**Background**

A maker of cleaning equipment wants to offer hospitals, clinics and offices an indoor disinfection robot. It drives itself through rooms and corridors, and treats air and surfaces with UV-C lamps and a dry spray mist. Staff now do this by hand, at night, and must keep clear of both light and mist. About 200 robots a year are planned.

**Goals**

- Carry 15 litres of disinfectant, and mist at least 1.2 litres an hour.
- Give at least 150 µW/cm² of UV-C at 1 m from either side.
- Work 4 hours on a charge with lamps or mist, then recharge unaided.
- Reach 1 m/s in clear corridors, and turn round in a corridor 1.2 m wide.
- Touch people and walls with no more than 150 N, and stop within the give of whatever touches.
- Put the lamps out when a person comes near.
- Staff operate it standing. One person fills and drains it without tools; a technician changes lamps and cleans the mist unit on site.

**Constraints**

- At most 700 mm wide, 900 mm long and 1.6 m high; at most 80 kg dry.
- Floors have slopes up to 3 degrees, sills of 5 mm and gaps of 10 mm. Parked full on a 1:12 ramp, it must stay put without power; on the level, one person must be able to push it aside with 200 N.
- Liquids are dilute hydrogen peroxide and hypochlorous acid. Overfilling or a leak must not wet the electrics.
- The dock has two sprung contacts, one above the other, 30 mm apart and centred 262 mm above the floor. They reach out 50 mm and supply 29.2 V, at most 15 A. The robot may arrive 40 mm off to the side.
- The emergency stop follows IEC 60947-5-5. The display mounts on VESA 75, and the tank's outlet has a G1/4 thread, so that stock spares fit.

---

**1. Loads from floor and ramp**

I budget 60 kg dry, but the pieces add up to an estimated 68 kg. I therefore size drives and brakes for 68 + 15 = 83 kg, or 814 N.

- Slope of 3 degrees: 814 × 0.0523 = 43 N, plus about 16 N of rolling drag.
- Parked on 1:12: 814 × 0.083 = 68 N.
- Sill of 5 mm: the two leading castors carry about 247 N. A 100 mm wheel needs 0.48 of its load to climb, so 120 N.

**2. Turning in a 1.2 m corridor**

Two driven wheels stand at mid length, with a castor near each corner. Steering by wheel speed turns the robot on the spot, and its bumper corners sweep a circle of 0.92 m. Driven wheels in place of one castor row, 245 mm off the middle, would leave only four wheels to keep on the floor, but the far corners would then sweep 1.36 m.

**3. Keeping two middle wheels on the floor**

Six wheels on a rigid frame would lift the driven pair at the foot of a ramp. Each driven wheel therefore hangs on a milled carrier that slides on two ground posts, 10 mm up and 15 mm down. Two springs of 61 N and about 4 kg of its own weight press each wheel down with some 160 N at ride height; at full droop about 70 N is left. The sill's 120 N then asks for a grip of 120 / 320 = 0.38.

Gearless hub motors give 4.7 N m rated and 12 N m peak.

- Slope: 59 N × 0.08 m / 2 = 2.4 N m each.
- Sill: 120 N × 0.08 m / 2 = 4.8 N m each, for a moment.
- Speed: a 160 mm tyre at 125 rpm runs 1.05 m/s. At 120 rpm it would fall to 0.98 m/s with 2 mm of tread gone.

A geared motor would add a reducer to each carrier; at these torques it earns nothing.

The C45 axle is 19 mm thick with an 11 mm bore for the leads. With half the full robot on one wheel, 407 N × 48 mm over about 594 mm³ gives 33 MPa at the carrier. The tread's middle lies between the 6804 and 6002 bearings.

Spring-applied brakes of 5 N m hold the ramp, which asks 2.7 N m of each. Stronger ones would make a dead robot hard to push.

**4. Touching with less than 150 N**

A bent stainless tube wraps each end of the base. Each slides 30 mm on two rods, against springs of 18 N at rest and 44 N right in, so 36 to 88 N together. The rods lie in wide slots, so the tube also gives 20 mm sideways and rocks 4 degrees. Wedges in V seats bring it back, and turn a side push into travel that the switches see.

Near obstacles no point of a bumper passes 0.2 m/s. With 40 ms of delay and 2 m/s² of braking, the robot stops in 8 + 10 = 18 mm after the switch opens, or in 8 + 20 = 28 mm where the floor allows only half that braking. From 0.25 m/s the latter would take 10 + 31 = 41 mm. The flanks between the bumpers stay bare: the robot cannot drive sideways, and when it turns on the spot the tubes sweep wider than the flanks. In a curve tighter than about 0.7 m the inner flank would come nearer than the tubes (at 0.5 m, 230 mm from the centre against about 250), so the drive software must rule such curves out.

**5. Battery below, liquid above**

The 8.6 kg battery lies in the base. The tank would keep the weight low there too, but it would have to fit round battery, wheels and bumper guides, and its fill, feed and overflow pipes would all pass through the electronics above. The tank therefore stands on the deck, and I accept a higher centre of gravity.

**6. One column for mist and light**

Lamps above the mist unit would put the top at about 1.7 m: 1,101 mm to the chamber's lid, 473 mm for lamps with holders, 136 mm for the cap. Instead the mist unit fills the column, and the column's skin is the lamps' reflector: two shells of 2 mm bright anodised aluminium. Three 17 W tubes stand on each side. They are bare, since ordinary covers would absorb UV-C, but lie well inside the base's outline.

**7. Steady mist from a tank that empties**

Discs on the tank's floor would lie under about 210 mm of liquid when full and run dry later. A pump instead feeds a shallow chamber above the tank, where an overflow pipe keeps 70 mm. A six-head atomiser rated 1.5 l/h stands in it. A blower drives the mist up a 50 mm duct to seven nozzles on the cap, none facing the filler or stop button.

The tank is HDPE and the chamber PP, both weldable and resistant to the liquids; seals are EPDM. An overfill leaves through an arched hose. That hose and the drip tray share one waste hose, which runs inside a bay support and past the electronics, and ends under the chassis.

**8. Seeing all round**

The laser scanner hangs under the deck in an open bay. Four blade-shaped supports hide about 6 degrees each. Inside them, 25 mm aluminium posts carry the deck. Folded beams lead the column's load to these posts.

**9. Power, people and leads**

- Battery: 25.6 V × 36 Ah = 922 Wh, against 226 W with lamps or mist.
- Four radar sensors in the cap open a safety relay's contact in the lamps' supply. The stop button makes the driver brake, then drops the contactor.
- Charge strips 110 mm long on the rear door take up the docking error.
- Motor leads bow through a chassis window as slack. The harness climbs inside the bay supports to pillar and column. Loops let the battery door swing open and the cap's lid lift 150 mm while connected.
- A leaning pillar holds the touch screen, centred 1.09 m high, on a steel spine with VESA 75 holes.

**Making 200 a year**

- Covers: vacuum-formed ABS, the pillar's front pressure-formed; drafted walls, openings routed. Injection moulds for pieces this large do not pay.
- Bay supports: injection-moulded, at 800 a year.
- Plates, beams, stays and brackets: laser-cut, folded where needed. Windows save weight.
- Posts, hubs, axles, lamp holders and plastic fittings: turned. Carriers and bumper guides: milled. Rack rim: routed from 10 mm ABS sheet.
- Tank: rotationally moulded, ports cut afterwards.
- Bought: motors, brakes, bearings, castors, battery, electronics (but for the power board), sensors, lamps, atomiser, pump, blower, valve and hoses.

**Assembly**

1. Fit drives, guide posts, springs, bumpers, posts, castors and battery cradle to the chassis plate.
2. Fit base shell and top plate, whose screws draw the wheel springs down the last 5 mm; then the electronics.
3. Add tray, hatch, bay supports, deck and scanner. Draw in the waste hose and clamp its tee before the deck cover goes on.
4. Lower the mist unit over the tee; add stays, hoses, and the shells with their lamps.
5. Fit pillar, cap and outlet; last the battery and its door.

**Service**

- Lamp: unscrew the lower holder from outside, slide it off, pull the lamp out.
- Atomiser and pump: take off one column shell (eight screws), pull up the outlet head, unplug the leads, slacken the atomiser's gland and undo four thumb screws. The lid lifts and slides out sideways.

**Check against the brief**

- Size: met; 618 × 792 × 1,373 mm over bumpers and stop button.
- Mass: to be weighed. I estimate 68 kg, over my own 60 kg budget, and the changes still open below add some 9 kg, about a third each for battery, wider base and soft edges: 77 kg against 80. Full, that is 92 kg, which asks 3.0 of the brakes' 5 N m on 1:12, and a grip of 0.44 at a sill and 0.58 in braking.
- 15 litres: met; the tank holds about 16 to the brim.
- Mist, 1.2 l/h: met by the atomiser's rating; output and dryness at the nozzles to be tested.
- UV-C, 150 µW/cm²: to be tested; I estimate 200.
- 4 hours: missed once the battery ages. A new one gives 922 / 226 = 4.1 h, which leaves almost nothing for the way to the dock; at 80 % of capacity it is 0.8 × 922 / 226 = 3.3 h. With lamps and mist together it is 3 h at most. The battery must grow to 50 Ah, some 3 kg more: at 80 % of capacity, 0.8 × 1,280 / 226 = 4.5 h. At its present section it would be 528 mm long, and reach forward over the bumper guides to within 7 mm of the base shell. Its cradle and front strap, and the bumper cables that cross there, have still to be worked out.
- 1 m/s: met; 1.05 m/s on new tyres, and 1.02 m/s with 2 mm of tread gone.
- Turning in 1.2 m: met, 0.92 m.
- Contact force: missed for toes and knees; met at the ends, 88 N, as long as the robot stops within the travel; about 100 N from the side is an estimate to be tested. Toes under the tube, and knees that overhang it by more than about 15 mm (5 mm at the rear's switch and charge strips), are left to the sensors, also to be tested. Below each tube the chassis needs a soft switching edge at toe height, with the floor sensors moved forward to look over it. Tray and deck need such edges too, with gaps for the sonars; all must give further than the stop below takes. Their profile, fixing and circuit have still to be worked out.
- Stopping within the give: to be tested; braking the full robot asks a grip of 83 × 2 / 320 = 0.52. Where the floor allows only half that braking, the stop takes 28 of the bumper's 30 mm, and the margin is only a millimetre or two. If a misted floor gives less, the speed near obstacles must come down.
- Lamps out for people: provided; coverage to be tested.
- Operating it standing: met for the screen, 1.09 m high, and the stop button, 1.37 m; missed for the power switch and reset button, 0.35 m high at the rear. Both must move up to pillar or cap.
- Slope, sill and gap: met by torque, with 2.4 of 4.7 N m on the slope and 4.8 of 12 N m at the sill; into a 10 mm gap a 100 mm wheel sinks only 0.25 mm. Grip on a misted floor is to be tested; if it falls short at the sill, the wheel springs must press harder.
- 1:12 parking: met on a dry floor, with 2.7 of 5 N m and a grip of 68 / 320 = 0.21; to be tested on a wet one.
- Pushing a dead robot: met by estimate up to about 1.0 m high, missed above; 10 N m / 0.08 m = 125 N plus drag, about 140 N. It must be pushed at deck height: above about 667 N × 0.215 m / 140 N = 1.0 m the dry robot would tip instead. The brakes must get a button that frees both while it is held, from a small battery of its own, which leaves only the drag, about 15 N. Its circuit, which must not feed back into the driver, and a place where that battery can be changed have still to be worked out.
- Liquids and leaks: the wetted plastics and rubbers suit; the 316 steel of atomiser and hose clamps in hypochlorous acid, and an overfill, are to be tested. So is a leak from the chamber, which would run off the ends of a plain rack and miss the drip tray. A rim 10 mm high therefore runs all round the rack, and four holes inside it drain onto the tank, whose sides lead into the tray. On the 1:12 ramp about 4 mm of liquid would stand at the rim. But the lamps' ballasts and the module connector stand inside it: they are potted and sealed, yet a leak would wet them, which the brief rules out. They must be raised above the rim and shielded from the chamber.
- Dock: met for reach; the strips lie 35 mm behind the bumper's face, within the contacts' 50 mm. A long charge at the full 15 A is to be tested. A 15 A fuse would stand at its limit, so the fuse is 20 A, with leads of 2.5 mm².
- Stop button, VESA 75 and G1/4: met; the button is specified to IEC 60947-5-5, the spine's holes stand 75 × 75 mm apart, and the drain spout is threaded G1/4.
- Filling, draining and service: met, but the filler's mouth is 1.35 m high, which suits a jug better than a canister: a full load is 15 kg to lift. Whether filling by jug will do is a question to the buyer, still open; if not, a lower filling point is needed.
- Weak spot: a side push at cap height tips the dry robot at about 667 N × 0.208 m / 1.33 m = 104 N. That is the price of the high tank and narrow base. The base must widen to 698 mm, with its castors 40 mm further out each side: 667 N × 0.248 m / 1.33 m = 124 N, turning in 0.97 m; push tests decide on ballast. The bay posts must move out with it, or four equal supports no longer fit the covers; beams, covers, waste hose and cables follow them, and have still to be laid out anew.

The model that follows doesn't yet have the larger battery, the soft edges, the brakes' button, the wider base, the higher switches or the raised and shielded ballasts and connector. I will not release it without all of them.

design.py (build123d, millimetres) builds the pieces and their assembly, and ends with product, the parts list, where each made piece names the folder of its shop programs. Its other words: bodies: what moves as one, the first standing still; joins: how the copies of a body hold; joints: a tree, each at 0 in the pose drawn; stops: copies that meet at the end of a range; rolls: how it runs on the floor; springs: their two ends; cables: drawn only; order: each copy with the way it comes from, and how far; show: about six seconds of the product at work; along: threaded on before the wire is fixed; carries: the load of its use; yearly: how many are made in a year; spec: the ratings, loads, sizes and flows of such a product; drives: what moves each axis; tools: tool points with their payload. Part 1 of 5:

FILE: design.py
"""Indoor disinfection robot: a two-wheel base with a scanner bay, a screen pillar, six UV-C lamps and a 15 litre mist unit."""

import functools
import math

from build123d import *


SIN, COS, TAN = (lambda a: math.sin(math.radians(a))), (lambda a: math.cos(math.radians(a))), (lambda a: math.tan(math.radians(a)))
ON_BASE = (Align.CENTER, Align.CENTER, Align.MIN)
UNDER = (Align.CENTER, Align.CENTER, Align.MAX)
FLIP = Rot(180, 0, 0)
CLEAR = {3: 3.4, 4: 4.5, 5: 5.5, 6: 6.6, 8: 9}  # clearance holes
PITCH = {3: 0.5, 4: 0.7, 5: 0.8, 6: 1, 8: 1.25}  # coarse threads


def corners(x, y, x0=0, y0=0):
    """Four places, mirrored about (x0, y0)."""
    return [(x0 + i * x, y0 + k * y) for i in (1, -1) for k in (-1, 1)]


def circle_of(radius, count, start=0):
    return [(radius * COS(start + 360 * k / count), radius * SIN(start + 360 * k / count)) for k in range(count)]


def moved(places, x, y):
    return [(u + x, v + y) for u, v in places]


# ---- Sheet and covers
WALL = 3  # formed covers
SEAM = 0.3  # between the rims of two covers
BOND = 0.1  # glue line
SOCKET_PLAY = 0.2  # round a pipe or rod that is welded into a hole
PLATE_T = 4  # chassis, top plate, deck plate, floor plate and column lid
LIGHT_T = 3  # stays, chamber rack and cap plate
BRACKET_T = 2  # the other bent pieces; an inside radius is one thickness
CLINCH_HOLE = 5.4  # for self-clinching nuts M4
ROUTED_R = 3.5  # inside corners of routed openings
CABLE_HOLE = 30
FLAT_GASKET_T, FLAT_GASKET_FITTED = 3, 2  # closed-cell EPDM, under hatch and filler neck

# ---- Outline of base and deck
WIDTH, LENGTH, CORNER = 540, 700, 75
CREASE_R = 30  # corners of the flat middle of tray and deck

# ---- Castors
CASTOR_D, CASTOR_W, CASTOR_TREAD, CASTOR_H, CASTOR_TRAIL = 100, 60, 20, 125, 30
CASTOR_PLATE, CASTOR_PLATE_T, CASTOR_PITCH = 60, 5, 46
CASTORS = corners(208, 245)
CASTOR_SCREWS = [p for x, y in CASTORS for p in corners(CASTOR_PITCH / 2, CASTOR_PITCH / 2, x, y)]

# ---- Chassis
CHASSIS_W, CHASSIS_L, CHASSIS_R = 484, 646, 40
CHASSIS_TOP = CASTOR_H + PLATE_T
POST_D = 25
CHASSIS_POST_L = 200
CHASSIS_POSTS = corners(200, 288)
TOP_PLATE_Z = CHASSIS_TOP + CHASSIS_POST_L
TOP_PLATE_TOP = TOP_PLATE_Z + PLATE_T  # the electronics stand here
WINDOW_CORNER = 15  # the plates' windows save weight and let air in: middle, size
CHASSIS_WINDOWS = [((0, 0), (170, 380)), *[((0, y), (170, 60)) for y in (-268, 268)], *[(p, (90, 84)) for p in corners(168, 148)]]
TOP_WINDOWS = [*[(p, (70, 150)) for p in corners(205, 165)], *[((x, 0), (70, 130)) for x in (-205, 205)], *[((0, y), (280, 70)) for y in (-280, 280)], *[((x, -120), (76, 110)) for x in (-72, 72)], ((-65, 70), (90, 66))]
WHEEL_NOTCH_X, LEG_NOTCH_X = 166, 120

# ---- Hub drives; z runs outward along the axle from the middle of the tread
TRACK, TYRE_D, TYRE_W = 400, 160, 45
HUB_D, HUB_LIP_D, HUB_FLOOR, HUB_WALL, HUB_BOSS_D, HUB_END = 130, 134, 28, 4, 44, 41
MAGNET_D, MAGNET_BORE, STATOR_D, STACK = 116, 105, 104, (-4, 21)
COVER_T, COVER_FACE, COVER_BOSS_D, COVER_OPENING, COVER_END = 4, -19, 44, 29, -34
COVER_SQUARE, COVER_SQUARE_L = 36, 5.5  # it turns the brake's disc
COVER_SCREWS = circle_of(61.5, 6, 30)
INNER_BEARING, OUTER_BEARING = (20, 32, 7), (15, 32, 9)  # 6804 and 6002: bore, outside, width
INNER_BEARING_Z, OUTER_BEARING_Z = -27.5, HUB_FLOOR
ENCODER_D, ENCODER_BORE, ENCODER_T = 52, 38, 3
READER_LEG_L, READER_T, READER_HEAD_T = 10.4, 1.6, 1  # the leads lie between stator and reader, whose board keeps them off the turning ring
AXLE_SHANK_D, AXLE_FLATS, AXLE_COLLAR_D, AXLE_SEAT_D, AXLE_BORE = 19, 17, 23, 19, 11
AXLE_END, AXLE_SHOULDER, AXLE_LEAD_Z, AXLE_LEAD_D = -73, -48, -10, 10
AXLE_BORE_END = AXLE_LEAD_Z + AXLE_LEAD_D / 2
SHOULDER, SEAT_TIGHT = 2.5, 0.02  # behind a bearing's outer ring; its seat is N7, since that ring turns
MOTOR_BOND = 0.04  # on the diameter, for the compound that holds stator and magnet ring
AXLE_SEATS = (INNER_BEARING[0] - 0.01, AXLE_SEAT_D - MOTOR_BOND, OUTER_BEARING[0] - 0.01)  # ground; g6 under the inner rings, which stand still and slide on
HUB_BORE = MAGNET_D + MOTOR_BOND
LEAD_BUSH_BORE, LEAD_BUSH_L = 9, 6
PHASE_D, SENSOR_LEAD_D, MOTOR_CABLE_D = 2.4, 4, 9  # three cores of 1.5 mm2 and a screened lead of 10 x 0.08 mm2 fill 41 % of the bush
HUB_RELIEF_D, HUB_RELIEF_END = OUTER_BEARING[1] - 2 * SHOULDER, OUTER_BEARING_Z + OUTER_BEARING[2] + 1.2
KEY_W, KEY_L, KEYWAY_DEPTH = 6, 16, 3.5  # DIN 6885 A 6 x 6 x 16; it lies in its keyway, shut in by the stator

# ---- Holding brakes, between hub cover and carrier; their springs apply them whenever they have no power.
# The full robot asks 1.7 N m of each on a slope of 3 degrees, and 2.7 N m on a 1:12 ramp
BRAKE_TORQUE, BRAKE_D, BRAKE_BORE, BRAKE_L, BRAKE_PLATE_T = 5, 84, 30, 20, 2
BRAKE_DISC_D, BRAKE_DISC_T, BRAKE_DISC_PLAY, BRAKE_GAP = 70, 2.5, 0.1, 0.1  # play on the square; gap at each face, as released
BRAKE_DISC_Z = BRAKE_L - BRAKE_PLATE_T - BRAKE_GAP - BRAKE_DISC_T  # from the back of the coil
BRAKE_SCREWS, BRAKE_THREAD = circle_of(36, 3, 180), (4, 8)

# ---- Suspension
BUMP, DROOP = 10, 15  # at the foot of a 1:12 ramp the floor falls 10 under the drive wheels
CARRIER_T, CARRIER_LEG, CARRIER_W, CARRIER_BAR, CARRIER_R = 24, 48, 124, 70, 7
FORK_W, FORK_LEVELS, FORK_PLAY = 78, (-25, 2, 28), 1  # the foot carries the brake, and straddles the clamp: tips, start and end of its taper
CARRIER_X = TRACK / 2 + AXLE_SHOULDER - CARRIER_T / 2
CARRIER_FOOT = 0.5 - AXLE_SHANK_D / 2  # the axle stands proud, so that the clamp bears on it
BUFFER_D, BUFFER_BORE, BUFFER_T = 20, 11.8, 4
CARRIER_BOTTOM = CHASSIS_TOP + BUFFER_T + DROOP
CARRIER_TOP = CARRIER_BOTTOM + CARRIER_BAR
CARRIER_EYE_D, CARRIER_EYE_Z = 44, (CARRIER_BOTTOM + CARRIER_TOP - TYRE_D) / 2
CLAMP_T, CLAMP_PITCH, SEAT_PLAY = 8, 31, 0.06  # its screws take 3.5 N m
GUIDE_D, GUIDE_HEAD_D, GUIDE_PITCH = 12, 16, 96
GUIDE_RUN_D = GUIDE_D - 0.02
GUIDE_RUN = 2 * BUFFER_T + BUMP + DROOP + CARRIER_BAR
GUIDES = corners(CARRIER_X, GUIDE_PITCH / 2)
BUSH_D, BUSH_L = 14, 15
# 61 N each as fitted: a drive wheel bears 160 N, and the castors of the dry robot keep 350 N, so that it stays level when it brakes.
# Free, a spring stands 5 above the posts, and the top plate's screws draw it down.
WHEEL_SPRING = dict(wire=2.5, outer=26, active_coils=10, free_length=131, fitted_length=TOP_PLATE_Z - CARRIER_TOP)

# ---- Bumpers; the front one, about the height of its tube
BUMPER_D, BUMPER_WALL, BUMPER_Z = 22, 1.2, 171
BUMPER_PATH = [(298, -385), (298, -168), (250, -104)]  # front corner, start of the turn-in, end
BUMPER_CORNER_R, BUMPER_TURN_R = 95, 66
# The rods lie in slots, so that the rail rocks when it is hit off centre. A push from the side lifts the wedges out of their seats,
# which moves the yoke off the switches too
BUMPER_TRAVEL, BUMPER_FLOAT, BUMPER_ROCK = 30, 20, 4  # inward, to either side, and degrees either way
ROD_D, ROD_SLOT, ROD_X = 12, 12.5, 135
BLOCK_W, BLOCK_L, BLOCK_H, BLOCK_Y, BLOCK_PITCH = 80, 80, 60, -240, 66  # acetal guides
BLOCK_HOLES = [(-BLOCK_PITCH / 2, 0), (BLOCK_PITCH / 2, 0)]
BLOCK_SCREWS = [p for place in corners(ROD_X, BLOCK_Y) for p in moved(BLOCK_HOLES, *place)]
WEDGE_W, WEDGE_L, WEDGE_PLAY = 25, 24, 0.2  # its nose has 45 degrees, and bears above and below the slot
VEE_HALF, VEE_R, VEE_Z = ROD_D / 2 + WEDGE_L + WEDGE_PLAY, 6.5, 27  # its seat: half width of the mouth, root radius, floor
ROD_L = BLOCK_Y + BLOCK_L / 2 - WEDGE_L - BUMPER_PATH[0][1]
SWITCH_D, SWITCH_BORE, SWITCH_Z, SWITCH_L, SWITCH_THREAD = 8, 10, 14, 30, 16  # under the rod, above the block's foot
SWITCH_RECESS_D, SWITCH_RECESS_L = 19, 5  # for its lock nut and a socket spanner
COLLAR_D, COLLAR_T = 32, 3
SPRING_POCKET, SPRING_POCKET_L = (26 + 2 * BUMPER_FLOAT, 26), 20
SPRING_WASHER = (24, 13, 2.5)  # PTFE, so that it slides on the pocket's floor when the wedges centre the rail
SPRING_SEAT = BLOCK_L - SPRING_POCKET_L + SPRING_WASHER[2]
BUMPER_SPRING = dict(wire=1.4, outer=19, active_coils=7, free_length=68, fitted_length=BLOCK_L + BUMPER_TRAVEL - SPRING_SEAT)  # 18 N each as fitted, 44 N right in
YOKE_H, YOKE_T = 22, 3

# ---- Battery; it slides out of its cradle through a door at the rear, once it is unplugged and the rear strap is off
BATTERY_W, BATTERY_L, BATTERY_H = 164, 380, 108
CRADLE_W, CRADLE_H, CRADLE_FLANGE, CRADLE_SIDE_L = BATTERY_W + 2 + 2 * BRACKET_T, 25, 24, BATTERY_L - 20
CRADLE_WINDOW, CRADLE_WINDOW_PITCH = (100, 100, 15), 130
CRADLE_POST_L, CRADLE_POSTS = 100, corners(98, 150)
CRADLE_Z = CHASSIS_TOP + CRADLE_POST_L - CRADLE_H
BATTERY_Z = CRADLE_Z + BRACKET_T
PAD_SIZE, PAD_T, PAD_FITTED = (80, 40, 5), 6, 4  # foam, a third squeezed
STRAP_W, STRAP_FOOT, STRAP_LIP = 80, 26, 44
STRAP_Y = BATTERY_L / 2 + 0.5 + BRACKET_T / 2
STRAP_SCREWS = [(x, -STRAP_Y - 16) for x in (-25, 25)]  # of the front strap
BATTERY_PLUG = (32, 14, 16)
BATTERY_PLUGS = {"load": (-62, 70), "charge": (62, 40), "switch": (62, 80)}  # on its rear face: x, and height over its foot
DOOR_Z, DOOR_OPENING, DOOR_SIZE = 262, (176, 116, 4), (216, 126, 8)
DOOR_SCREW_X, DOOR_SCREW_PITCH, DOOR_STRIP = 98, 80, (16, 100, 3)

# ---- Covers of base and deck. A row: height over the rim, half width, half length, corner, offset in y, edge radius
COVER_STANDOFF_L = 60
SHELL_Z, SHELL_RIM_Z = CHASSIS_TOP + COVER_STANDOFF_L, 330.5
BASE_SEAM = 1.5  # shell and tray each hang on standoffs, so their seam takes the scatter of both
SHELL_STANDOFFS = corners(230, 150) + corners(90, 314)
SHELL_OPENING = (436, 610, 15)
TRAY_Z, TRAY_TOP = SHELL_RIM_Z + BASE_SEAM, TOP_PLATE_TOP + COVER_STANDOFF_L + WALL
HATCH_OPENING, HATCH_SIZE = (276, 436, 12), (316, 476, 20)  # over fuses, board and electronics
HATCH_SCREWS = corners(148, 67) + corners(148, 200) + corners(48, 228)
DECK_PLATE_Z, STRIP_H, STRIP_T = 621, 10, 3
STRIP_Z = DECK_PLATE_Z + PLATE_T / 2
PAN_RIM_Z, COVER_RIM_Z = STRIP_Z - STRIP_H / 2 - SEAM, STRIP_Z + STRIP_H / 2 + SEAM
PAN_STANDOFFS = corners(62, 125)
PAN_Z = DECK_PLATE_Z - COVER_STANDOFF_L - WALL
DECK_TOP = 678
LEAN = 6.5  # of the pillar, and of the bands of deck and cap that lie flush with it


def ring_row(z, inset, edge=0):
    return (z, WIDTH / 2 - inset, LENGTH / 2 - inset, max(CORNER - inset, CREASE_R), 0, edge)


SHELL_DRAFT, TRAY_DRAFT = 1, 2.5
SHELL_ROWS = (ring_row(0, 0), ring_row(SHELL_RIM_Z - SHELL_Z, (SHELL_RIM_Z - SHELL_Z) * TAN(SHELL_DRAFT), 14))
TRAY_ROWS = (ring_row(0, 0), ring_row(46, 46 * TAN(TRAY_DRAFT), 10), ring_row(TRAY_TOP - TRAY_Z, 100, 60))
PAN_ROWS = (ring_row(0, 0), ring_row(31, 31 * TAN(TRAY_DRAFT), 8), ring_row(PAN_RIM_Z - PAN_Z, 180, 60))
COVER_ROWS = (ring_row(0, 0), ring_row(27, 27 * TAN(LEAN), 7), ring_row(DECK_TOP - COVER_RIM_Z, 100, 60))
SONAR_Z, SONAR_D, SONAR_THREAD = 349, 17, 14
POWER_SWITCH_X, POWER_SWITCH_Z, POWER_SWITCH_THREAD = 70, 352, 19  # at the rear, with the reset button opposite
CONTACT_PITCH, CONTACT_SIZE, CONTACT_SCREW_X = 30, (110, 12, 4), 40  # on the battery door
INSULATOR_SIZE = (130, 60, 5)
LUG_SLEEVE_D, LUG_SLEEVE_L = 7, 12  # so that each lead's lug is clamped on metal

# ---- Bay
BAY_POSTS = corners(232, 312)
SUPPORT_R, SUPPORT_TIP_R, SUPPORT_L, SUPPORT_WALL = 19, 7, 89, 2.5  # at the rim of the tray
SUPPORT_H, SUPPORT_DRAFT = PAN_RIM_Z - TRAY_Z - 10, 0.55
SUPPORT_LEAD, SUPPORT_LEAD_D = 32, 18  # the way for cables or waste hose, inward of the post
SUPPORT_LEADS = corners(BAY_POSTS[0][0] - SUPPORT_LEAD * COS(45), -BAY_POSTS[0][1] - SUPPORT_LEAD * SIN(45))
SCANNER_D, SCANNER_H, SCANNER_TUBE_D, SCANNER_TUBE_WALL, SCANNER_TUBE_L = 109, 81, 110, 3, 83
SCANNER_SCREWS, FLANGE_SCREWS = circle_of(38, 4, 45), circle_of(38, 4)
FLANGE_D, FLANGE_BORE, FLANGE_T, FLANGE_THREAD = 105.3, 60, 12, (4, 8.5)  # one in each end of the tube
FLANGE_SEAT_D, FLANGE_SEAT_L = FLANGE_D + 0.2, FLANGE_T + 0.5
SPEAKER_D, SPEAKER_Y = 50, -110
GRILLE = moved([(0, 0), *circle_of(12, 6)], 0, SPEAKER_Y)

# ---- Electronics on the top plate: middle, size, pitch of the screws, sockets in front, rear and top
COMPUTER = ((-72, -120), (112, 130, 46), (90, 146), (5, 7, 0))
DRIVER = ((72, -120), (97, 134, 31), (70, 150), (2, 6, 0))
CONVERTER = ((85, 60), (74, 58, 32), (0, 74), (1, 1, 0))
CONTACTOR = ((95, 160), (40, 40, 50), (0, 56), (3, 2, 0))
SAFETY_RELAY = ((-75, 175), (90, 45, 30), (0, 61), (3, 5, 5))
FUSE_HOLDER = ((15, 160), (64, 54, 32), (0, 70), (2, 4, 0))
UNITS = (COMPUTER, DRIVER, CONVERTER, CONTACTOR, SAFETY_RELAY, FUSE_HOLDER)
EAR_T, EAR_L, SOCKET_W, SOCKET_DEPTH, SOCKET_DROP = 2, 14, 9, 4, 11
FRONT, REAR, TOP = range(3)
BOARD_AT, BOARD_W, BOARD_L, BOARD_T, BOARD_CORNER, BOARD_STANDOFF_L = (-65, 70), 120, 80, 1.6, 3, 20
BOARD_HOLES = corners(BOARD_W / 2 - 5, BOARD_L / 2 - 5)
BOARD_PLUGS = {"supply": (53, 16), "loads": (-53, 9), "sensors": (-53, -19), "serial": (-21, -33)}
BOARD_PEGS = [(-53.6, BOARD_PLUGS["loads"][1] + y) for y in (-6.3, 6.3)]  # Mini-Fit Jr, 2 x 4
MOTOR_LEADS = [(115, -10), (-115, -10)]
FLOOR_SENSOR_Y, FLOOR_SENSOR_SIZE, FLOOR_SENSOR_PITCH, FLOOR_SENSOR_DIP = 215, (38, 24, 20), 52, 20  # under the chassis, looking out and down for stairs and feet


def unit_screws(unit):
    (x, y), _, (across, along), _ = unit
    return sorted(set(corners(across / 2, along / 2, x, y)))


def unit_sockets(unit, face):
    """The floors of the sockets in that face, about the middle of the unit's foot."""
    _, (w, l, h), _, counts = unit
    shares = [(k + 0.5) / counts[face] - 0.5 for k in range(counts[face])]
    if face == TOP:
        return [(share * w, 0, h - SOCKET_DEPTH) if w > l else (0, share * l, h - SOCKET_DEPTH) for share in shares]
    return [(share * w, (l / 2 - SOCKET_DEPTH) * (1 if face == REAR else -1), h - SOCKET_DROP) for share in shares]


# ---- Pillar; y runs up its front face from the strip, z out of that face
PILLAR_AT = Pos(0, -LENGTH / 2, STRIP_Z + STRIP_H / 2) * Rot(90 - LEAN, 0, 0)
PILLAR_UP, PILLAR_OUT = (0, SIN(LEAN), COS(LEAN)), (0, -COS(LEAN), SIN(LEAN))
PILLAR_FOOT, PILLAR_LOW, PILLAR_HIGH, PILLAR_HEAD = 160, 108, 92, 127  # half widths
PILLAR_LEVELS = (1.5, 27, 670, 699)  # bottom, deck, underside of the cap, top
FOOT_FLARE, HEAD_FLARE, PILLAR_CORNER, PILLAR_EDGE, PILLAR_DEPTH, PILLAR_DRAFT = 42, 26, 7.5, 5, 18, 3
BACK_ROOT, BACK_CREST, BACK_DEPTH, BACK_ENDS = 78, 57, 59, (34, 664)
SCREEN_Y, WINDOW_W, WINDOW_H, WINDOW_R, WINDOW_BEVEL, WINDOW_SLOPE = 463, 136, 217, 2.5, 4, 30
SCREEN_W, SCREEN_H, SCREEN_T, SCREEN_BOX_T = 150, 232, 9.8, 9
SCREEN_GASKET_T, SCREEN_GASKET_FITTED = 3, 2.2
VESA = corners(37.5, 37.5, 0, SCREEN_Y)  # VESA 75, M4
SCREEN_STANDOFF_L = 30
CAMERA_Y, CAMERA_D, CAMERA_THREAD, CAMERA_HOLE = 685, 13, 10, 10.2
SPINE_W, SPINE_FLANGE, SPINE_TAB_W, SPINE_TAB_L, SPINE_ENDS = 100, 26, 84, 30, (16, 666)
SPINE_BACK = BACK_DEPTH - WALL
SPINE_WINDOWS = [((0, y), (56, length)) for y, length in ((190, 160), (358, 96), (562, 86))]
SPINE_SCREW_X, SPINE_SCREW_OUT, ACCESS_HOLE = 25, 15, 10  # the foot's screws are driven through the deck pan
BOSS_D, BOSS_THREAD, BOSSES = 14, (4, 12), [(x, y) for y in (90, 290, 625) for x in (-30, 30)]

# ---- Lamp column
COLUMN_Y, COLUMN_Z, COLUMN_TOP = 28, 696, 1233
COLUMN_A, COLUMN_B, COLUMN_R, COLUMN_T = 157, 202, 90, 2  # half width and half length at its foot
SIDE_LEAN, END_LEAN = 4.4, 5
LAMP_Z, LAMP_ANGLE, LAMP_OFF = 971, 36, 15  # middle, place on the corner, axis from the wall
LAMP_D, LAMP_L, LAMP_PIN, LAMP_PINS = 15, 357, (2.4, 7), corners(3.95, 3.2)  # GPH357T5/4P: G10q, all four pins at the top
LAMP_CAP_D, LAMP_CAP_L, BOOT_MOUTH, CUSHION_DRAIN_D = 19, 15, 18.4, 6  # its ceramic caps measure 18.5 to 19
# To change a lamp, the lower holder, which has no lead, is unscrewed from outside and slid off; the lamp then pulls out of its socket.
HOLDER_D, HOLDER_L, HOLDER_BORE, HOLDER_DEPTH, HOLDER_GRIP, HOLDER_DOME = 24, 64, 22, 24, 6, 7
HOLDER_WAY_D, HOLDER_WAY_DEPTH, HOLDER_LEAD_Z, HOLDER_SLIDE = 18, 42, 37, 7
HOLDER_STEM_Z, HOLDER_FLAT, HOLDER_HEAD_D, HOLDER_HEAD_SEAT = 51, 10, 8, 4.5
STEM_D, HOLDER_SEAT_D = 10, 10.5
LAMP_BUSH_D, LAMP_BUSH_BORE, LAMP_BUSH_L = 8, 6, 10  # it takes the lead through the wall, and keys the holder against turning
LAMP_BUSH_HOLE = LAMP_BUSH_D + BOND
STEM_PITCH = LAMP_L - 2 * HOLDER_GRIP + 2 * HOLDER_STEM_Z
SPACER_D, SPACER_SPIGOT_D, SPACER_X, SPACER_Y = 20, 12, 52, 185
SPACERS = corners(SPACER_X, SPACER_Y, 0, COLUMN_Y)
FLOOR_A, FLOOR_B, FLOOR_R = 140, 202, 78
FLOOR_TOP = DECK_TOP + PLATE_T
MODULE_LEADS, MODULE_LEAD_D = [(x, COLUMN_Y - 182) for x in (-82, 82)], 20
DRIP_ROWS = ((0, 131, 167, 76, 0, 0), (24, 130, 166, 75, 0, 6))  # it locates the tank's foot
STAY_W, STAY_FOOT_W, STAY_TAPER, STAY_TAB, STAY_HEAD_SCREWS = 48, 124, (10, 100), 25, corners(13, 137)
SHELL_SCREW_X, SHELL_SCREW_Z = 13, (722, 1060, 1210)

# ---- Beams, which lead the column's load from its spacers to the bay posts
BEAM_W, BEAM_H, BEAM_X, SIDE_BEAM_L = 38, 24, 226, 642
BEAM_SCREWS = corners(BEAM_X, SPACER_Y, 0, COLUMN_Y)

# ---- Tank and mist chamber
# To descale or renew the atomiser's discs, or to clean the pump's strainer: take off the column shell at -x, pull the outlet head up with its duct,
# unplug the lid's leads at the module connector, slacken the atomiser's gland and undo four thumb screws. The lid then lifts 93 and slides out
# sideways, and the pump follows on its hose through the overflow pipe. Cap, pillar and safety circuits stay as they are.
TANK_A, TANK_B, TANK_R, TANK_H, TANK_DRAFT, TANK_EDGE, TANK_WALL = 126, 162, 70, 238, 1.5, 15, 3.5
TANK_Z = FLOOR_TOP + WALL
RACK_Z = TANK_Z + TANK_H + PAD_FITTED
RACK_TOP = RACK_Z + LIGHT_T
RACK_A, RACK_B, RACK_R, RACK_TAB, RACK_SCREW_Z = 130, 168, 95, 26, RACK_Z - 14
RACK_RIM_H, RACK_RIM_INSET, RACK_DRAIN_D, RACK_DRAINS = 10, 0.5, 12, corners(80, 125)  # what leaks from the chamber runs through the drains onto the tank
CHAMBER_Y, CHAMBER_D, CHAMBER_WALL, CHAMBER_H, CHAMBER_FLOOR_T, CHAMBER_LID_T = -8, 180, 4, 140, 15, 12
GASKET_T, GASKET_FITTED = 6, 4.2  # closed-cell EPDM
REBATE = 3  # locates wall and baffle for welding
TIE_D, TIE_L = 10, CHAMBER_FLOOR_T + CHAMBER_H + GASKET_FITTED
TIES = corners(72, 72)
LID_Z = RACK_TOP + TIE_L
LID_TOP = LID_Z + CHAMBER_LID_T
OVERFLOW_X, OVERFLOW_D, OVERFLOW_WALL, LIQUID_DEPTH = 50, 50, 3, 70
PIPE_FOOT_Z = TANK_Z + TANK_H - 20  # overflow and fill pipe end inside the tank
OVERFLOW_TOP = RACK_TOP + CHAMBER_FLOOR_T + LIQUID_DEPTH
WEEP_D, WEEP_Z = 2, RACK_TOP + CHAMBER_FLOOR_T + 4  # the chamber empties into the tank when the pump stops
PUMP_D, PUMP_H, PUMP_Z, STRAINER_H = 36, 52, TANK_Z + 6, 7
FEED_D, FEED_BORE, FEED_L, FEED_SOCKET, FEED_HOLE_D = 12, 6, 90, 6, 4
FEED_HOSE_D, FEED_HOSE_BORE, FEED_BARB_D, FEED_BARB_L = 12, 8, 8.6, 14
SPREADER_D, SPREADER_T, SPREADER_Z = 60, 3, OVERFLOW_TOP + 14
FEED_HOLE_Z = SPREADER_Z + 8
ATOMISER_X, ATOMISER_SIZE, ATOMISER_THREAD = -28, (70, 96, 32), (4, 10.5)
ATOMISER_SCREWS = [(ATOMISER_X, -56), (ATOMISER_X, 56)]
FAN_Y, FAN_SIZE, FAN_T, FAN_BORE = -48, 60, 25, 57
FAN_SCREWS = corners(25, 25, 0, FAN_Y)
BAFFLE_X, BAFFLE_Y, BAFFLE_H, BAFFLE_T = (-78, 14), -8, 60, 3
GLANDS, FLOAT_SWITCH_AT = [(-58, 15), (OVERFLOW_X, 44)], (-36, 62)
DUCT_D, FILL_D, PIPE_WALL, FILL_Y = 50, 40, 2, COLUMN_Y + 92
FILL_TOP, PIPE_LEAD_IN = 1314, (1, 3)  # lead-in for an O-ring: width, length
DUCT_BEVEL, DUCT_RECESS_D = 1.5, 66  # half of the weld's groove above, a lead-in below; the recess leaves the lid as thin as its seal takes
FILL_COLLAR_D, FILL_COLLAR_T = 56, 3  # it stands on the rack, and carries the fill pipe
SEAL_T, SEAL_FLANGE_T, SEAL_SQUEEZE = 4, 2, 0.7  # pipe seals in the tank's top, the chamber's lid and the cap's lid
DRAIN_AT, DRAIN_D, DRAIN_BORE, DRAIN_SPIGOT_D, DRAIN_END_Z = (-62, 100), 22, 10, 15, 552
DRAIN_HOLE = DRAIN_D + 6  # in what the spout passes
# A well under the drip tray leaves room for a 4 mm fillet weld between spout and tank; the spout's O-ring seals in its bore, well below the weld.
WELL_D, WELL_SPIGOT_D, WELL_SPIGOT_L, WELL_L = 50, 42, 2.5, 20
WELL_ROOM_D, WELL_ROOM_DEPTH, WELL_BORE = 36, 8, DRAIN_D + 0.4  # the depth counts from the tank's bottom
WELL_Z = FLOOR_TOP - WELL_L
WELL_FLOOR = TANK_Z - WELL_ROOM_DEPTH - WELL_Z
SPOUT_RING, SPOUT_GROOVE, SPOUT_GROOVE_Z = (18, 2.5), (3.3, 2), WELL_Z + 4  # bore and cord; width, and height from its floor to the well's bore
PIPE_THREAD, PIPE_CORE_D = (13.157, 1.337, 11), 11.8  # G1/4, sealed with PTFE tape: major diameter, pitch, depth
BALLASTS = [((x, COLUMN_Y), (28, 104, 32), (0, 120), (1, 0, 3)) for x in (110, -110)]
TERMINALS = ((0, COLUMN_Y - 148), (99, 20, 18), (111, 0), (0, 0, 9))
PROBE_AT, PROBE_D, PROBE_L, PROBE_HEAD_H = (-60, 112), 12, 230, 24

# ---- Hoses. An overfill leaves the tank's top over an arch, which stops slop and lies 130 below the blower; a tee adds what the
# drip tray catches, and one unbroken hose takes both to the floor. The drain's hose is unclipped and led to a bucket
HOSE_D, HOSE_BORE, HOSE_R, HOSE_HOLE = 16, 12, 30, 22
BARB_D, BARB_BORE, BARB_L = 12.6, 10, 16
NIPPLE_AT, NIPPLE_D, NIPPLE_FLANGE_T = (45, 105), 18, 3
ARCH_SPAN, ARCH_RISE = 62, 50
TEE_D, TEE_BRANCH_D, TEE_BRANCH_L, TEE_Z, TEE_ANGLE, TEE_OUT = 14, 8, 22, 693, 16, 19  # beside the drip tray's corner
TEE_HOLE, TEE_HOLE_IN, TEE_ASIDE = 36, 6, 3.2  # deck cover and floor plate pass over the tee, with its hose already clamped on
CLAMP_W, CLAMP_EAR = 6, (7, 3)  # ear clamps: band; width and height of the closed ear
HOSE_CLIP_Y, HOSE_CLIP_DROP = 161, 11
HOSE_CLIPS = [(x, HOSE_CLIP_Y) for x in (-60, 60)]

# ---- Cap
COLUMN_LID_TOP = COLUMN_TOP + PLATE_T
NECK_A, NECK_B, NECK_R, NECK_W, NECK_H = 100, 132, 72, 16, 12
NECK_SCREWS = corners(NECK_A - NECK_W / 2, 40)
DISH_Z, DISH_RIM_Z = COLUMN_LID_TOP + NECK_H, 1299
CAP_STANDOFF_L, CAP_STANDOFFS = 60, corners(55, 70, 0, COLUMN_Y)
CAP_PLATE_Z = COLUMN_LID_TOP + CAP_STANDOFF_L
CAP_Y, CAP_A, CAP_B, CAP_CUT = 12, 191, 286, 57
OVAL = (1.47, 0.63, 4.4)  # per mm of CAP_CUT: length of the cut corner, radius at the nose, radius at the side
CAP_RIM_Z, CAP_SHELL_STANDOFF_L, CAP_LID_STANDOFF_L = 1293, 20, 8
CAP_TOP = CAP_PLATE_Z + LIGHT_T + CAP_SHELL_STANDOFF_L + WALL
TOP_Z = CAP_TOP + CAP_LID_STANDOFF_L + WALL
CAP_SCREWS = corners(140, 150, 0, CAP_Y)
CAP_PLATE_W, CAP_PLATE_ENDS, CAP_PLATE_R = 304, (-241, 262), 80
CAP_OPENING = (240, 480, 60)
DAM_H, DAM_SIZES = 6, [(CAP_OPENING[0] + 2 * out, CAP_OPENING[1] + 2 * out, CAP_OPENING[2] + out) for out in (1, 9)]  # round that opening, against what creeps in under the lid's rim
RADAR_SIZE, RADAR_OUT = (30, 14, 16), 68  # on the corners of the cap plate; they look out through the shell


def cap_row(z, inset, edge=0):
    return (z, CAP_A - inset, CAP_B - inset, CAP_CUT - inset / 4, 0, edge)


CAP_ROWS = (cap_row(0, 0), cap_row(CAP_TOP - CAP_RIM_Z, (CAP_TOP - CAP_RIM_Z) * TAN(LEAN), 5))
CAP_LID_ROWS = (cap_row(0, 10), cap_row(TOP_Z - CAP_TOP - SEAM, 12, 6))
DISH_ROWS = (cap_row(0, 4.2), cap_row(7, 4.6, 4), (DISH_RIM_Z - DISH_Z, 112, 150, 34, COLUMN_Y - CAP_Y, 12))
HEAD_D, HEAD_H, HEAD_BORE, HEAD_ROOF, HEAD_NECK_L, HEAD_SPIGOT_L = 90, 23, 36, 4, 20, 10  # on top; two pipe seals hold it and its duct
DUCT_TOP = TOP_Z + SEAL_FLANGE_T - HEAD_NECK_L
NOZZLES, NOZZLE_STEP, NOZZLE_D, NOZZLE_Z, NOZZLE_RISE = 7, 45, 11, 15, 25  # none faces filler and stop button
TOP_SCREW_R, FILLER_SCREW_TURN = 32, 45
FILLER_D, FILLER_H, FILLER_NECK_D, FILLER_MOUTH, FILLER_BORE, FILLER_NECK_L, FILLER_SPIGOT_L = 76, 16, 46, 40, 27, 22, 13  # on top
FILLER_SCREWS = circle_of(TOP_SCREW_R, 4, FILLER_SCREW_TURN)
FILLER_FUNNEL, TOP_THREAD = (-10, -20), (4, 12.5)
ORING_CORD, GROOVE_START, ORING_GROOVE = 2, 4, (2.8, 1.6)  # groove: width, height from its floor to the bore
STOP_Y, STOP_HOLE = 222, 22.3  # IEC 60947-5-1, on top
STOP_STANDOFF_L, STOP_STANDOFFS = 30, [(x, STOP_Y) for x in (-36, 36)]  # the lid lands on them when the button is struck


# ================================================================ Shapes that several pieces share

def rounded_plan(a, b, corner, grown=0):
    with BuildSketch() as plan:
        RectangleRounded(2 * (a + grown), 2 * (b + grown), corner + grown)
    return plan.sketch


def oval_plan(a, b, cut, grown=0):
    """The cap's outline: a broad flat nose at each end, which long arcs join to the sides."""
    nose_r, side_r = (k * cut + grown for k in OVAL[1:])
    a, b, cut = a + grown, b + grown, cut + grown * (1 + 1 / OVAL[0] - math.hypot(1, 1 / OVAL[0]))
    long = OVAL[0] * cut
    with BuildSketch() as plan:
        half = [(a - cut, -b), (a, long - b), (a, b - long), (a - cut, b)]
        Polygon(*half, *[(-x, -y) for x, y in half], align=None)
        noses = [v for v in plan.vertices() if abs(v.Y) > b - 1]
        sides = [v for v in plan.vertices() if abs(v.Y) < b - 1]
        fillet(noses, nose_r)
        fillet([v for v in plan.vertices() if any((Vector(v) - Vector(s)).length < 0.01 for s in sides)], side_r)
    return plan.sketch


def inset_rows(rows, wall, past):
    """The rows of the face that lies wall further in, and runs past the rim."""
    line = [((a + b) / 2, z) for z, a, b, *_ in rows] + [(0, rows[-1][0])]
    ways = [Vector(q[0] - p[0], q[1] - p[1]).normalized() for p, q in zip(line, line[1:])]
    inward = [Vector(-w.Y, w.X) for w in ways]
    shifts = [Vector(-wall / ways[0].Y - past * ways[0].X / ways[0].Y, -past)] + [(p + q) * (wall / (1 + p.dot(q))) for p, q in zip(inward, inward[1:])]
    return [(z + s.Y, a, b, corner, s.X, y, edge and edge - wall) for (z, a, b, corner, y, edge), s in zip(rows, shifts)]


@functools.cache
def tub(rows, plan=rounded_plan, wall=0, past=0):
    """The solid of a formed cover, rim on z = 0 and closed end up; with wall, the room inside it."""
    rows = inset_rows(rows, wall, past)
    plans = [Pos(0, y, z) * plan(a, b, corner, grown) for z, a, b, corner, grown, y, _ in rows]
    with BuildPart() as body:
        loft(plans, ruled=True)
        for z, *_, edge in rows[1:]:
            fillet([e for e in body.edges() if abs(e.bounding_box().min.Z - z) + abs(e.bounding_box().max.Z - z) < 0.01], edge)
    return body.part


def formed(rows, plan=rounded_plan):
    return tub(rows, plan) - tub(rows, plan, WALL, 1)


def hole_plan(holes):
    with BuildSketch() as plan:
        for place, d in holes:
            with Locations(place):
                Circle(d / 2)
    return plan.sketch


def window_plan(windows):
    with BuildSketch() as plan:
        for place, size in windows:
            with Locations(place):
                RectangleRounded(*size, WINDOW_CORNER)
    return plan.sketch


def bent_section(points, thickness=BRACKET_T):
    """The section of a bracket along its middle line."""
    with BuildSketch() as section:
        with BuildLine():
            FilletPolyline(*points, radius=1.5 * thickness)
        trace(line_width=thickness)
    return section.sketch


def half_section(points):
    """Radius and height, for a turned piece."""
    with BuildSketch(Plane.XZ) as section:
        Polygon(*points, align=None)
    return section.sketch


def pillar_y(z, depth):
    """Where a face of the pillar, so deep behind its front, passes the height z."""
    return -LENGTH / 2 + (z - STRIP_Z - STRIP_H / 2) * TAN(LEAN) + depth / COS(LEAN)


def pillar_notch(half_width, front_z, back_z=None):
    """What deck and cap leave free for the pillar, seen from above."""
    step = pillar_y(front_z, PILLAR_DEPTH + 1.5)
    half = [(half_width + 0.5, step - 50), (half_width + 0.5, step)]
    if back_z:
        half += [(BACK_ROOT + 2, step), (BACK_CREST + 1, pillar_y(back_z, BACK_DEPTH + 1))]
    with BuildSketch() as notch:
        Polygon(*half, *[(-x, y) for x, y in half[::-1]], align=None)
        fillet(notch.vertices(), ROUTED_R)
    return notch.sketch


def wall_plane(x, z, rim_z, draft, end):
    """On the outer face of the front (end -1) or rear (1) wall of tray or shell; z points out."""
    side = math.copysign(1, z - rim_z)
    return Plane((x, end * (LENGTH / 2 - abs(z - rim_z) * TAN(draft)), z), x_dir=(1, 0, 0), z_dir=(0, end * COS(draft), side * SIN(draft)))


def upside_down(z, y=0):
    return Pos(0, y, z) * Rot(0, 180, 0)


SHELL_AT, TRAY_AT, PAN_AT = upside_down(SHELL_RIM_Z), Pos(0, 0, TRAY_Z), upside_down(PAN_RIM_Z)
SONARS = [wall_plane(0, SONAR_Z, TRAY_Z, TRAY_DRAFT, end).location for end in (-1, 1)]
POWER_SWITCH_AT, RESET_AT = [wall_plane(x, POWER_SWITCH_Z, TRAY_Z, TRAY_DRAFT, 1).location for x in (POWER_SWITCH_X, -POWER_SWITCH_X)]
DOOR_AT = wall_plane(0, DOOR_Z, SHELL_RIM_Z, SHELL_DRAFT, 1).location
DOOR_SCREWS = corners(DOOR_SCREW_X, DOOR_SCREW_PITCH / 2)
CONTACTS_AT = DOOR_AT * Pos(0, 0, WALL)
CONTACTS = [(0, -CONTACT_PITCH / 2), (0, CONTACT_PITCH / 2)]
CONTACT_SCREWS = corners(CONTACT_SCREW_X, CONTACT_PITCH / 2)
CONTACT_HOLES = [(p, CLEAR[4]) for p in CONTACT_SCREWS] + [(p, LUG_SLEEVE_D + 1) for p in CONTACTS]
TRAY_PORTS = [(TRAY_AT.inverse() * at, d + 0.2) for places, d in ((SONARS, SONAR_THREAD), ((POWER_SWITCH_AT, RESET_AT), POWER_SWITCH_THREAD)) for at in places]
SHELL_DOOR = SHELL_AT.inverse() * DOOR_AT
SHELL_PORTS = [(Location((SHELL_DOOR * Pos(x, y)).position, (-90 - SHELL_DRAFT, 0, 0)), CLEAR[5]) for x, y in DOOR_SCREWS]


# ================================================================ Chassis

FLOOR_SENSOR_SCREWS = corners(FLOOR_SENSOR_PITCH / 2, FLOOR_SENSOR_Y)


def make_chassis_plate():
    with BuildPart() as plate:
        with BuildSketch() as plan:
            RectangleRounded(CHASSIS_W, CHASSIS_L, CHASSIS_R)
            for side in (1, -1):
                with Locations((side * CHASSIS_W / 2, 0)):  # room for the wheel, and for the brake and the carrier's leg
                    Rectangle(CHASSIS_W - 2 * WHEEL_NOTCH_X, TYRE_D + 8, mode=Mode.SUBTRACT)
                    Rectangle(CHASSIS_W - 2 * LEG_NOTCH_X, CARRIER_LEG + 16, mode=Mode.SUBTRACT)
            fillet([v for v in plan.vertices() if abs(v.Y) < TYRE_D], 5)
            add(window_plan(CHASSIS_WINDOWS), mode=Mode.SUBTRACT)
        extrude(amount=PLATE_T)
        for places, d in ((FLOOR_SENSOR_SCREWS, 4), (CHASSIS_POSTS, CLEAR[8]), (CASTOR_SCREWS + GUIDES + BLOCK_SCREWS + CRADLE_POSTS, CLEAR[6]), (SHELL_STANDOFFS, CLEAR[4])):
            with Locations(*places):
                Hole(d / 2)
    return plate.part


def tapped_post(d, length, thread):
    """A round post with a blind thread in each end."""
    with BuildPart() as post:
        Cylinder(d / 2, length, align=ON_BASE)
        chamfer(post.edges().filter_by(GeomType.CIRCLE), 0.5)
        add(tap_hole(thread), mode=Mode.SUBTRACT)
        add(upside_down(length) * tap_hole(thread), mode=Mode.SUBTRACT)
    return post.part


def tap_depths(thread, depth=None):
    """Length of a blind thread, and of its drilled hole."""
    depth = depth or 2 * thread + 2
    return depth, depth + 2 * PITCH[thread]


@functools.cache
def tap_hole(thread, depth=None):
    """A blind thread from z = 0 upward, with the drill's point."""
    full, drill = tap_depths(thread, depth)
    core = (thread - PITCH[thread]) / 2
    with BuildPart() as hole:
        revolve(half_section([(0, 0), (thread / 2, 0), (thread / 2, full), (core, full), (core, drill), (0, drill + core / TAN(70))]), Axis.Z)
    return hole.part


def make_chassis_post():
    return tapped_post(POST_D, CHASSIS_POST_L, 8)


def make_bay_post():
    return tapped_post(POST_D, DECK_PLATE_Z - TOP_PLATE_TOP, 8)


TOP_TAPS = [p for unit in UNITS for p in unit_screws(unit)]


def make_top_plate():
    with BuildPart() as plate:
        with BuildSketch():
            RectangleRounded(WIDTH - 2 * WALL - 1.5, LENGTH - 2 * WALL - 1.5, CORNER - WALL - 0.75)  # its edge backs the seam of shell and tray
            add(window_plan(TOP_WINDOWS), mode=Mode.SUBTRACT)
        extrude(amount=PLATE_T)
        for places, d in ((TOP_TAPS, 4), (CHASSIS_POSTS + BAY_POSTS, CLEAR[8]), (GUIDES, CLEAR[6]), (HATCH_SCREWS, CLEAR[4]), (moved(BOARD_HOLES, *BOARD_AT), CLEAR[3]), (MOTOR_LEADS, CABLE_HOLE)):
            with Locations(*places):
                Hole(d / 2)
    return plate.part


def channel_section(width, height):
    """Its web lies on z = 0."""
    x, z = (width - BRACKET_T) / 2, BRACKET_T / 2
    return Plane.XZ * bent_section([(-x, height), (-x, z), (x, z), (x, height)])


CRADLE_NUTS = [Pos(x, end * y) * FLIP for end in (1, -1) for x, y in STRAP_SCREWS]


def make_battery_cradle():
    """A channel that hangs on four posts by its flanges; the straps stand on its ends."""
    x, z = (CRADLE_W - BRACKET_T) / 2, BRACKET_T / 2
    half = [(x, z), (x, CRADLE_H + z), (x + CRADLE_FLANGE, CRADLE_H + z)]
    with BuildPart() as cradle:
        with BuildSketch():
            RectangleRounded(CRADLE_W - 6 * BRACKET_T, 2 * (STRAP_Y + STRAP_FOOT), 6)
        extrude(amount=BRACKET_T)
        extrude(Plane.XZ * bent_section([(-u, v) for u, v in half[::-1]] + half), amount=CRADLE_SIDE_L / 2, both=True)
        with BuildSketch():
            with GridLocations(0, CRADLE_WINDOW_PITCH, 1, 2):
                RectangleRounded(*CRADLE_WINDOW)
        extrude(amount=BRACKET_T, mode=Mode.SUBTRACT)
        for places, d in ((CRADLE_POSTS, CLEAR[6]), (CRADLE_NUTS, CLINCH_HOLE)):
            with Locations(*places):
                Hole(d / 2)
    return cradle.part


STRAP_H = BATTERY_H + PAD_FITTED


def make_battery_strap():
    """The front one: it stops the battery's end, and its lip holds that end down."""
    z = BRACKET_T / 2
    with BuildPart() as strap:
        extrude(Plane.YZ * bent_section([(-STRAP_Y - STRAP_FOOT, z), (-STRAP_Y, z), (-STRAP_Y, STRAP_H + z), (STRAP_LIP - STRAP_Y, STRAP_H + z)]), amount=STRAP_W / 2, both=True)
        with Locations(*STRAP_SCREWS):
            Hole(CLEAR[4] / 2)
    return strap.part


def make_foam_pad():
    with BuildPart() as pad:
        with BuildSketch():
            RectangleRounded(*PAD_SIZE)
        extrude(amount=PAD_T)
    return pad.part


# ================================================================ Hub drives and suspension

def make_axle():
    inner, seat, outer = (d / 2 for d in AXLE_SEATS)
    shank, collar, collar_z, tip = AXLE_SHANK_D / 2, AXLE_COLLAR_D / 2, INNER_BEARING_Z + INNER_BEARING[2], OUTER_BEARING_Z + OUTER_BEARING[2]
    with BuildPart() as axle:
        revolve(half_section([(AXLE_BORE / 2, AXLE_END), (shank - 0.5, AXLE_END), (shank, AXLE_END + 0.5), (shank, AXLE_SHOULDER), (inner, AXLE_SHOULDER + 0.5), (inner, collar_z),
                              (collar, collar_z), (collar, STACK[0]), (seat, STACK[0]), (seat, OUTER_BEARING_Z - 0.5), (seat - 0.5, OUTER_BEARING_Z), (outer, OUTER_BEARING_Z),
                              (outer, tip - 0.5), (outer - 0.5, tip), (0, tip), (0, AXLE_BORE_END + AXLE_BORE / 2 / TAN(70)), (AXLE_BORE / 2, AXLE_BORE_END)]), Axis.Z)
        with Locations(*[(0, side * (AXLE_FLATS / 2 + 2), AXLE_SHOULDER) for side in (1, -1)]):  # flats, which take the torque
            Box(AXLE_SHANK_D, 4, AXLE_SHOULDER - AXLE_END, align=UNDER, mode=Mode.SUBTRACT)
        with BuildSketch(Plane.YZ.offset(AXLE_SEAT_D / 2 - KEYWAY_DEPTH)):
            with Locations((0, sum(STACK) / 2)):
                SlotOverall(KEY_L, KEY_W, rotation=90)
        extrude(amount=KEY_W, mode=Mode.SUBTRACT)
        with Locations(Location((0, 0, AXLE_LEAD_Z), (0, -90, 0))):  # the lead leaves the bore here
            Cylinder(AXLE_LEAD_D / 2, collar + 1, align=ON_BASE, mode=Mode.SUBTRACT)
    return axle.part


def make_hub():
    mouth, seat, pocket_end = -TYRE_W / 2, (OUTER_BEARING[1] - SEAT_TIGHT) / 2, OUTER_BEARING_Z + OUTER_BEARING[2] + 0.2
    with BuildPart() as hub:
        revolve(half_section([(HUB_BORE / 2 + 0.5, mouth), (HUB_D / 2 - 0.5, mouth), (HUB_D / 2, mouth + 0.5), (HUB_D / 2, -mouth), (HUB_LIP_D / 2, -mouth), (HUB_LIP_D / 2, HUB_FLOOR + HUB_WALL + 1),
                              (HUB_BOSS_D / 2 + 6, HUB_FLOOR + HUB_WALL + 1), (HUB_BOSS_D / 2, HUB_END), (0, HUB_END), (0, HUB_RELIEF_END), (HUB_RELIEF_D / 2, HUB_RELIEF_END), (HUB_RELIEF_D / 2, pocket_end), (seat, pocket_end),
                              (seat, HUB_FLOOR + 0.5), (seat + 0.5, HUB_FLOOR), (HUB_BORE / 2 - 3, HUB_FLOOR), (HUB_BORE / 2 - 3, STACK[1]), (HUB_BORE / 2, STACK[1]), (HUB_BORE / 2, mouth + 0.5)]), Axis.Z)
        with Locations(*[(x, y, mouth) for x, y in COVER_SCREWS]):
            add(tap_hole(3), mode=Mode.SUBTRACT)
    return hub.part


def make_hub_cover():
    face, back, seat, spigot = -TYRE_W / 2, -TYRE_W / 2 - COVER_T, (INNER_BEARING[1] - SEAT_TIGHT) / 2, HUB_BORE / 2 - 0.02
    recess, opening, boss = INNER_BEARING_Z + INNER_BEARING[2], COVER_OPENING / 2, COVER_BOSS_D / 2
    with BuildPart() as cover:
        revolve(half_section([(opening, COVER_END), (boss - 0.5, COVER_END), (boss, COVER_END + 0.5), (boss, back), (HUB_LIP_D / 2, back), (HUB_LIP_D / 2, face), (spigot, face), (spigot, COVER_FACE - 0.5),
                              (spigot - 0.5, COVER_FACE), (ENCODER_D / 2 + 0.05, COVER_FACE), (ENCODER_D / 2 + 0.05, recess), (seat + 0.5, recess), (seat, recess - 0.5), (seat, INNER_BEARING_Z), (opening, INNER_BEARING_Z)]), Axis.Z)
        with BuildSketch(Plane.XY.offset(COVER_END)):
            Circle(COVER_BOSS_D)
            Rectangle(COVER_SQUARE, COVER_SQUARE, mode=Mode.SUBTRACT)
        extrude(amount=COVER_SQUARE_L, mode=Mode.SUBTRACT)
        with Locations(*COVER_SCREWS):
            Hole(CLEAR[3] / 2, depth=50)
    return cover.part


CARRIER_HOLES = [(y, -x) for x, y in BRAKE_SCREWS]

def carrier_plan():
    bar, top = CARRIER_BOTTOM - TYRE_D / 2, CARRIER_TOP - TYRE_D / 2
    half = [*zip((FORK_W / 2, FORK_W / 2, CARRIER_LEG / 2), FORK_LEVELS), (CARRIER_LEG / 2, bar), (CARRIER_W / 2, bar), (CARRIER_W / 2, top)]
    with BuildSketch() as plan:
        Polygon(*half, *[(-y, z) for y, z in half[::-1]], align=None)
        fillet([v for v in plan.vertices() if v.Y > CARRIER_FOOT and abs(v.X) < CARRIER_LEG], CARRIER_R)
        with Locations((0, CARRIER_EYE_Z)):
            Circle(CARRIER_EYE_D / 2, mode=Mode.SUBTRACT)
        with Locations(*CARRIER_HOLES):
            Circle(CLEAR[4] / 2, mode=Mode.SUBTRACT)
    return plan.sketch


def make_wheel_carrier():
    """About the axle; x runs along it."""
    top = CARRIER_TOP - TYRE_D / 2
    with BuildPart() as carrier:
        extrude(Plane.YZ * carrier_plan(), amount=CARRIER_T / 2, both=True)
        with Locations((0, 0, CARRIER_FOOT)):  # room for the clamp
            Box(CARRIER_T, CARRIER_LEG + FORK_PLAY, CARRIER_FOOT - FORK_LEVELS[0], align=UNDER, mode=Mode.SUBTRACT)
        with Locations((0, 0, AXLE_SHANK_D / 2)):  # the seat for the axle's flats
            Box(CARRIER_T, AXLE_FLATS + SEAT_PLAY, AXLE_SHANK_D, align=UNDER, mode=Mode.SUBTRACT)
        with Locations(*[(0, y, top) for y in (-GUIDE_PITCH / 2, GUIDE_PITCH / 2)]):
            CounterSinkHole(BUSH_D / 2, BUSH_D / 2 + 0.5, depth=CARRIER_BAR, counter_sink_angle=90)
        with Locations(*[(0, y, CARRIER_FOOT) for y in (-CLAMP_PITCH / 2, CLAMP_PITCH / 2)]):
            add(tap_hole(6), mode=Mode.SUBTRACT)
    return carrier.part


def make_axle_clamp():
    with BuildPart() as clamp:
        with BuildSketch():
            RectangleRounded(CARRIER_T, CARRIER_LEG, 4)
            with GridLocations(0, CLAMP_PITCH, 1, 2):
                Circle(CLEAR[6] / 2, mode=Mode.SUBTRACT)
        extrude(amount=CLAMP_T)
    return clamp.part


def make_guide_post():
    run, head = GUIDE_RUN_D / 2, GUIDE_HEAD_D / 2
    with BuildPart() as post:
        revolve(half_section([(0, 0), (run - 0.5, 0), (run, 0.5), (run, GUIDE_RUN), (head, GUIDE_RUN), (head, CHASSIS_POST_L - 0.5), (head - 0.5, CHASSIS_POST_L), (0, CHASSIS_POST_L)]), Axis.Z)
        add(tap_hole(6), mode=Mode.SUBTRACT)
        add(upside_down(CHASSIS_POST_L) * tap_hole(6), mode=Mode.SUBTRACT)
    return post.part


def sleeve(d, bore, length):
    with BuildPart() as ring:
        with BuildSketch():
            Circle(d / 2)
            Circle(bore / 2, mode=Mode.SUBTRACT)
        extrude(amount=length)
    return ring.part


def make_buffer():
    return sleeve(BUFFER_D, BUFFER_BORE, BUFFER_T)


def make_wheel_spring():
    """The room that its coils take, as fitted."""
    return sleeve(WHEEL_SPRING["outer"], WHEEL_SPRING["outer"] - 2 * WHEEL_SPRING["wire"], WHEEL_SPRING["fitted_length"])


# ================================================================ Bumpers

def bumper_line():
    with BuildLine() as line:
        FilletPolyline(*[(-x, y) for x, y in BUMPER_PATH[::-1]], *BUMPER_PATH, radius=[BUMPER_TURN_R, BUMPER_CORNER_R, BUMPER_CORNER_R, BUMPER_TURN_R])
    return line.wire()


def make_bumper_rail():
    path = bumper_line()
    with BuildPart() as rail:
        with BuildSketch(Plane(path @ 0, x_dir=(0, 0, 1), z_dir=path % 0)):
            Circle(BUMPER_D / 2)
            Circle(BUMPER_D / 2 - BUMPER_WALL, mode=Mode.SUBTRACT)
        sweep(path=path)
        with Locations(*[Location((x, BUMPER_PATH[0][1], 0), (-90, 0, 0)) for x in (-ROD_X, ROD_X)]):
            Cylinder((ROD_D + SOCKET_PLAY) / 2, BUMPER_D, align=ON_BASE, mode=Mode.SUBTRACT)
    return rail.part


def make_bumper_rod():
    with BuildPart() as rod:
        Cylinder(ROD_D / 2, ROD_L, align=ON_BASE)
        chamfer(rod.edges().filter_by(GeomType.CIRCLE), 0.5)
        add(tap_hole(6), mode=Mode.SUBTRACT)
    return rod.part


def make_bumper_collar():
    return sleeve(COLLAR_D, ROD_D + SOCKET_PLAY, COLLAR_T)


def wedge_plan():
    half = [(WEDGE_W / 2, 0), (WEDGE_W / 2, WEDGE_L - (WEDGE_W - ROD_D) / 2), (ROD_D / 2, WEDGE_L)]
    with BuildSketch(Plane.XZ) as plan:
        Polygon(*half, *[(-x, z) for x, z in half[::-1]], align=None)
    return plan.sketch


def make_bumper_wedge():
    """It is clamped between yoke and rod, and centres the rod in its slot."""
    with BuildPart() as wedge:
        extrude(wedge_plan(), amount=WEDGE_W / 2, both=True)
        Hole(CLEAR[6] / 2)
    return wedge.part


def make_bumper_yoke():
    drop = BUMPER_Z - CHASSIS_TOP - SWITCH_Z
    with BuildPart() as yoke:
        with BuildSketch() as plan:
            Rectangle(2 * ROD_X + YOKE_H, YOKE_H)
            with Locations((-ROD_X, -drop / 2), (ROD_X, -drop / 2)):  # flags, which the switches see while the bumper is out
                Rectangle(YOKE_H, YOKE_H + drop)
            fillet(plan.vertices(), 3)
            with GridLocations(2 * ROD_X, 0, 2, 1):
                Circle(CLEAR[6] / 2, mode=Mode.SUBTRACT)
        extrude(amount=YOKE_T)
    return yoke.part


GUIDE_FACE = Plane.XZ.offset(BLOCK_L / 2).location * Pos(0, BUMPER_Z - CHASSIS_TOP)  # where the rod enters its guide
GUIDE_SLOT = (ROD_D + 2 * BUMPER_FLOAT, ROD_SLOT)


def vee_plan():
    """The wedge's seat; it runs out past the guide's inner end."""
    mouth, past = BLOCK_L / 2, 15
    with BuildSketch(Plane.XY.offset(VEE_Z)) as plan:
        Polygon((0, mouth - VEE_HALF), (VEE_HALF + past, mouth + past), (-VEE_HALF - past, mouth + past), align=None)
        fillet(plan.vertices(), VEE_R)
    return plan.sketch
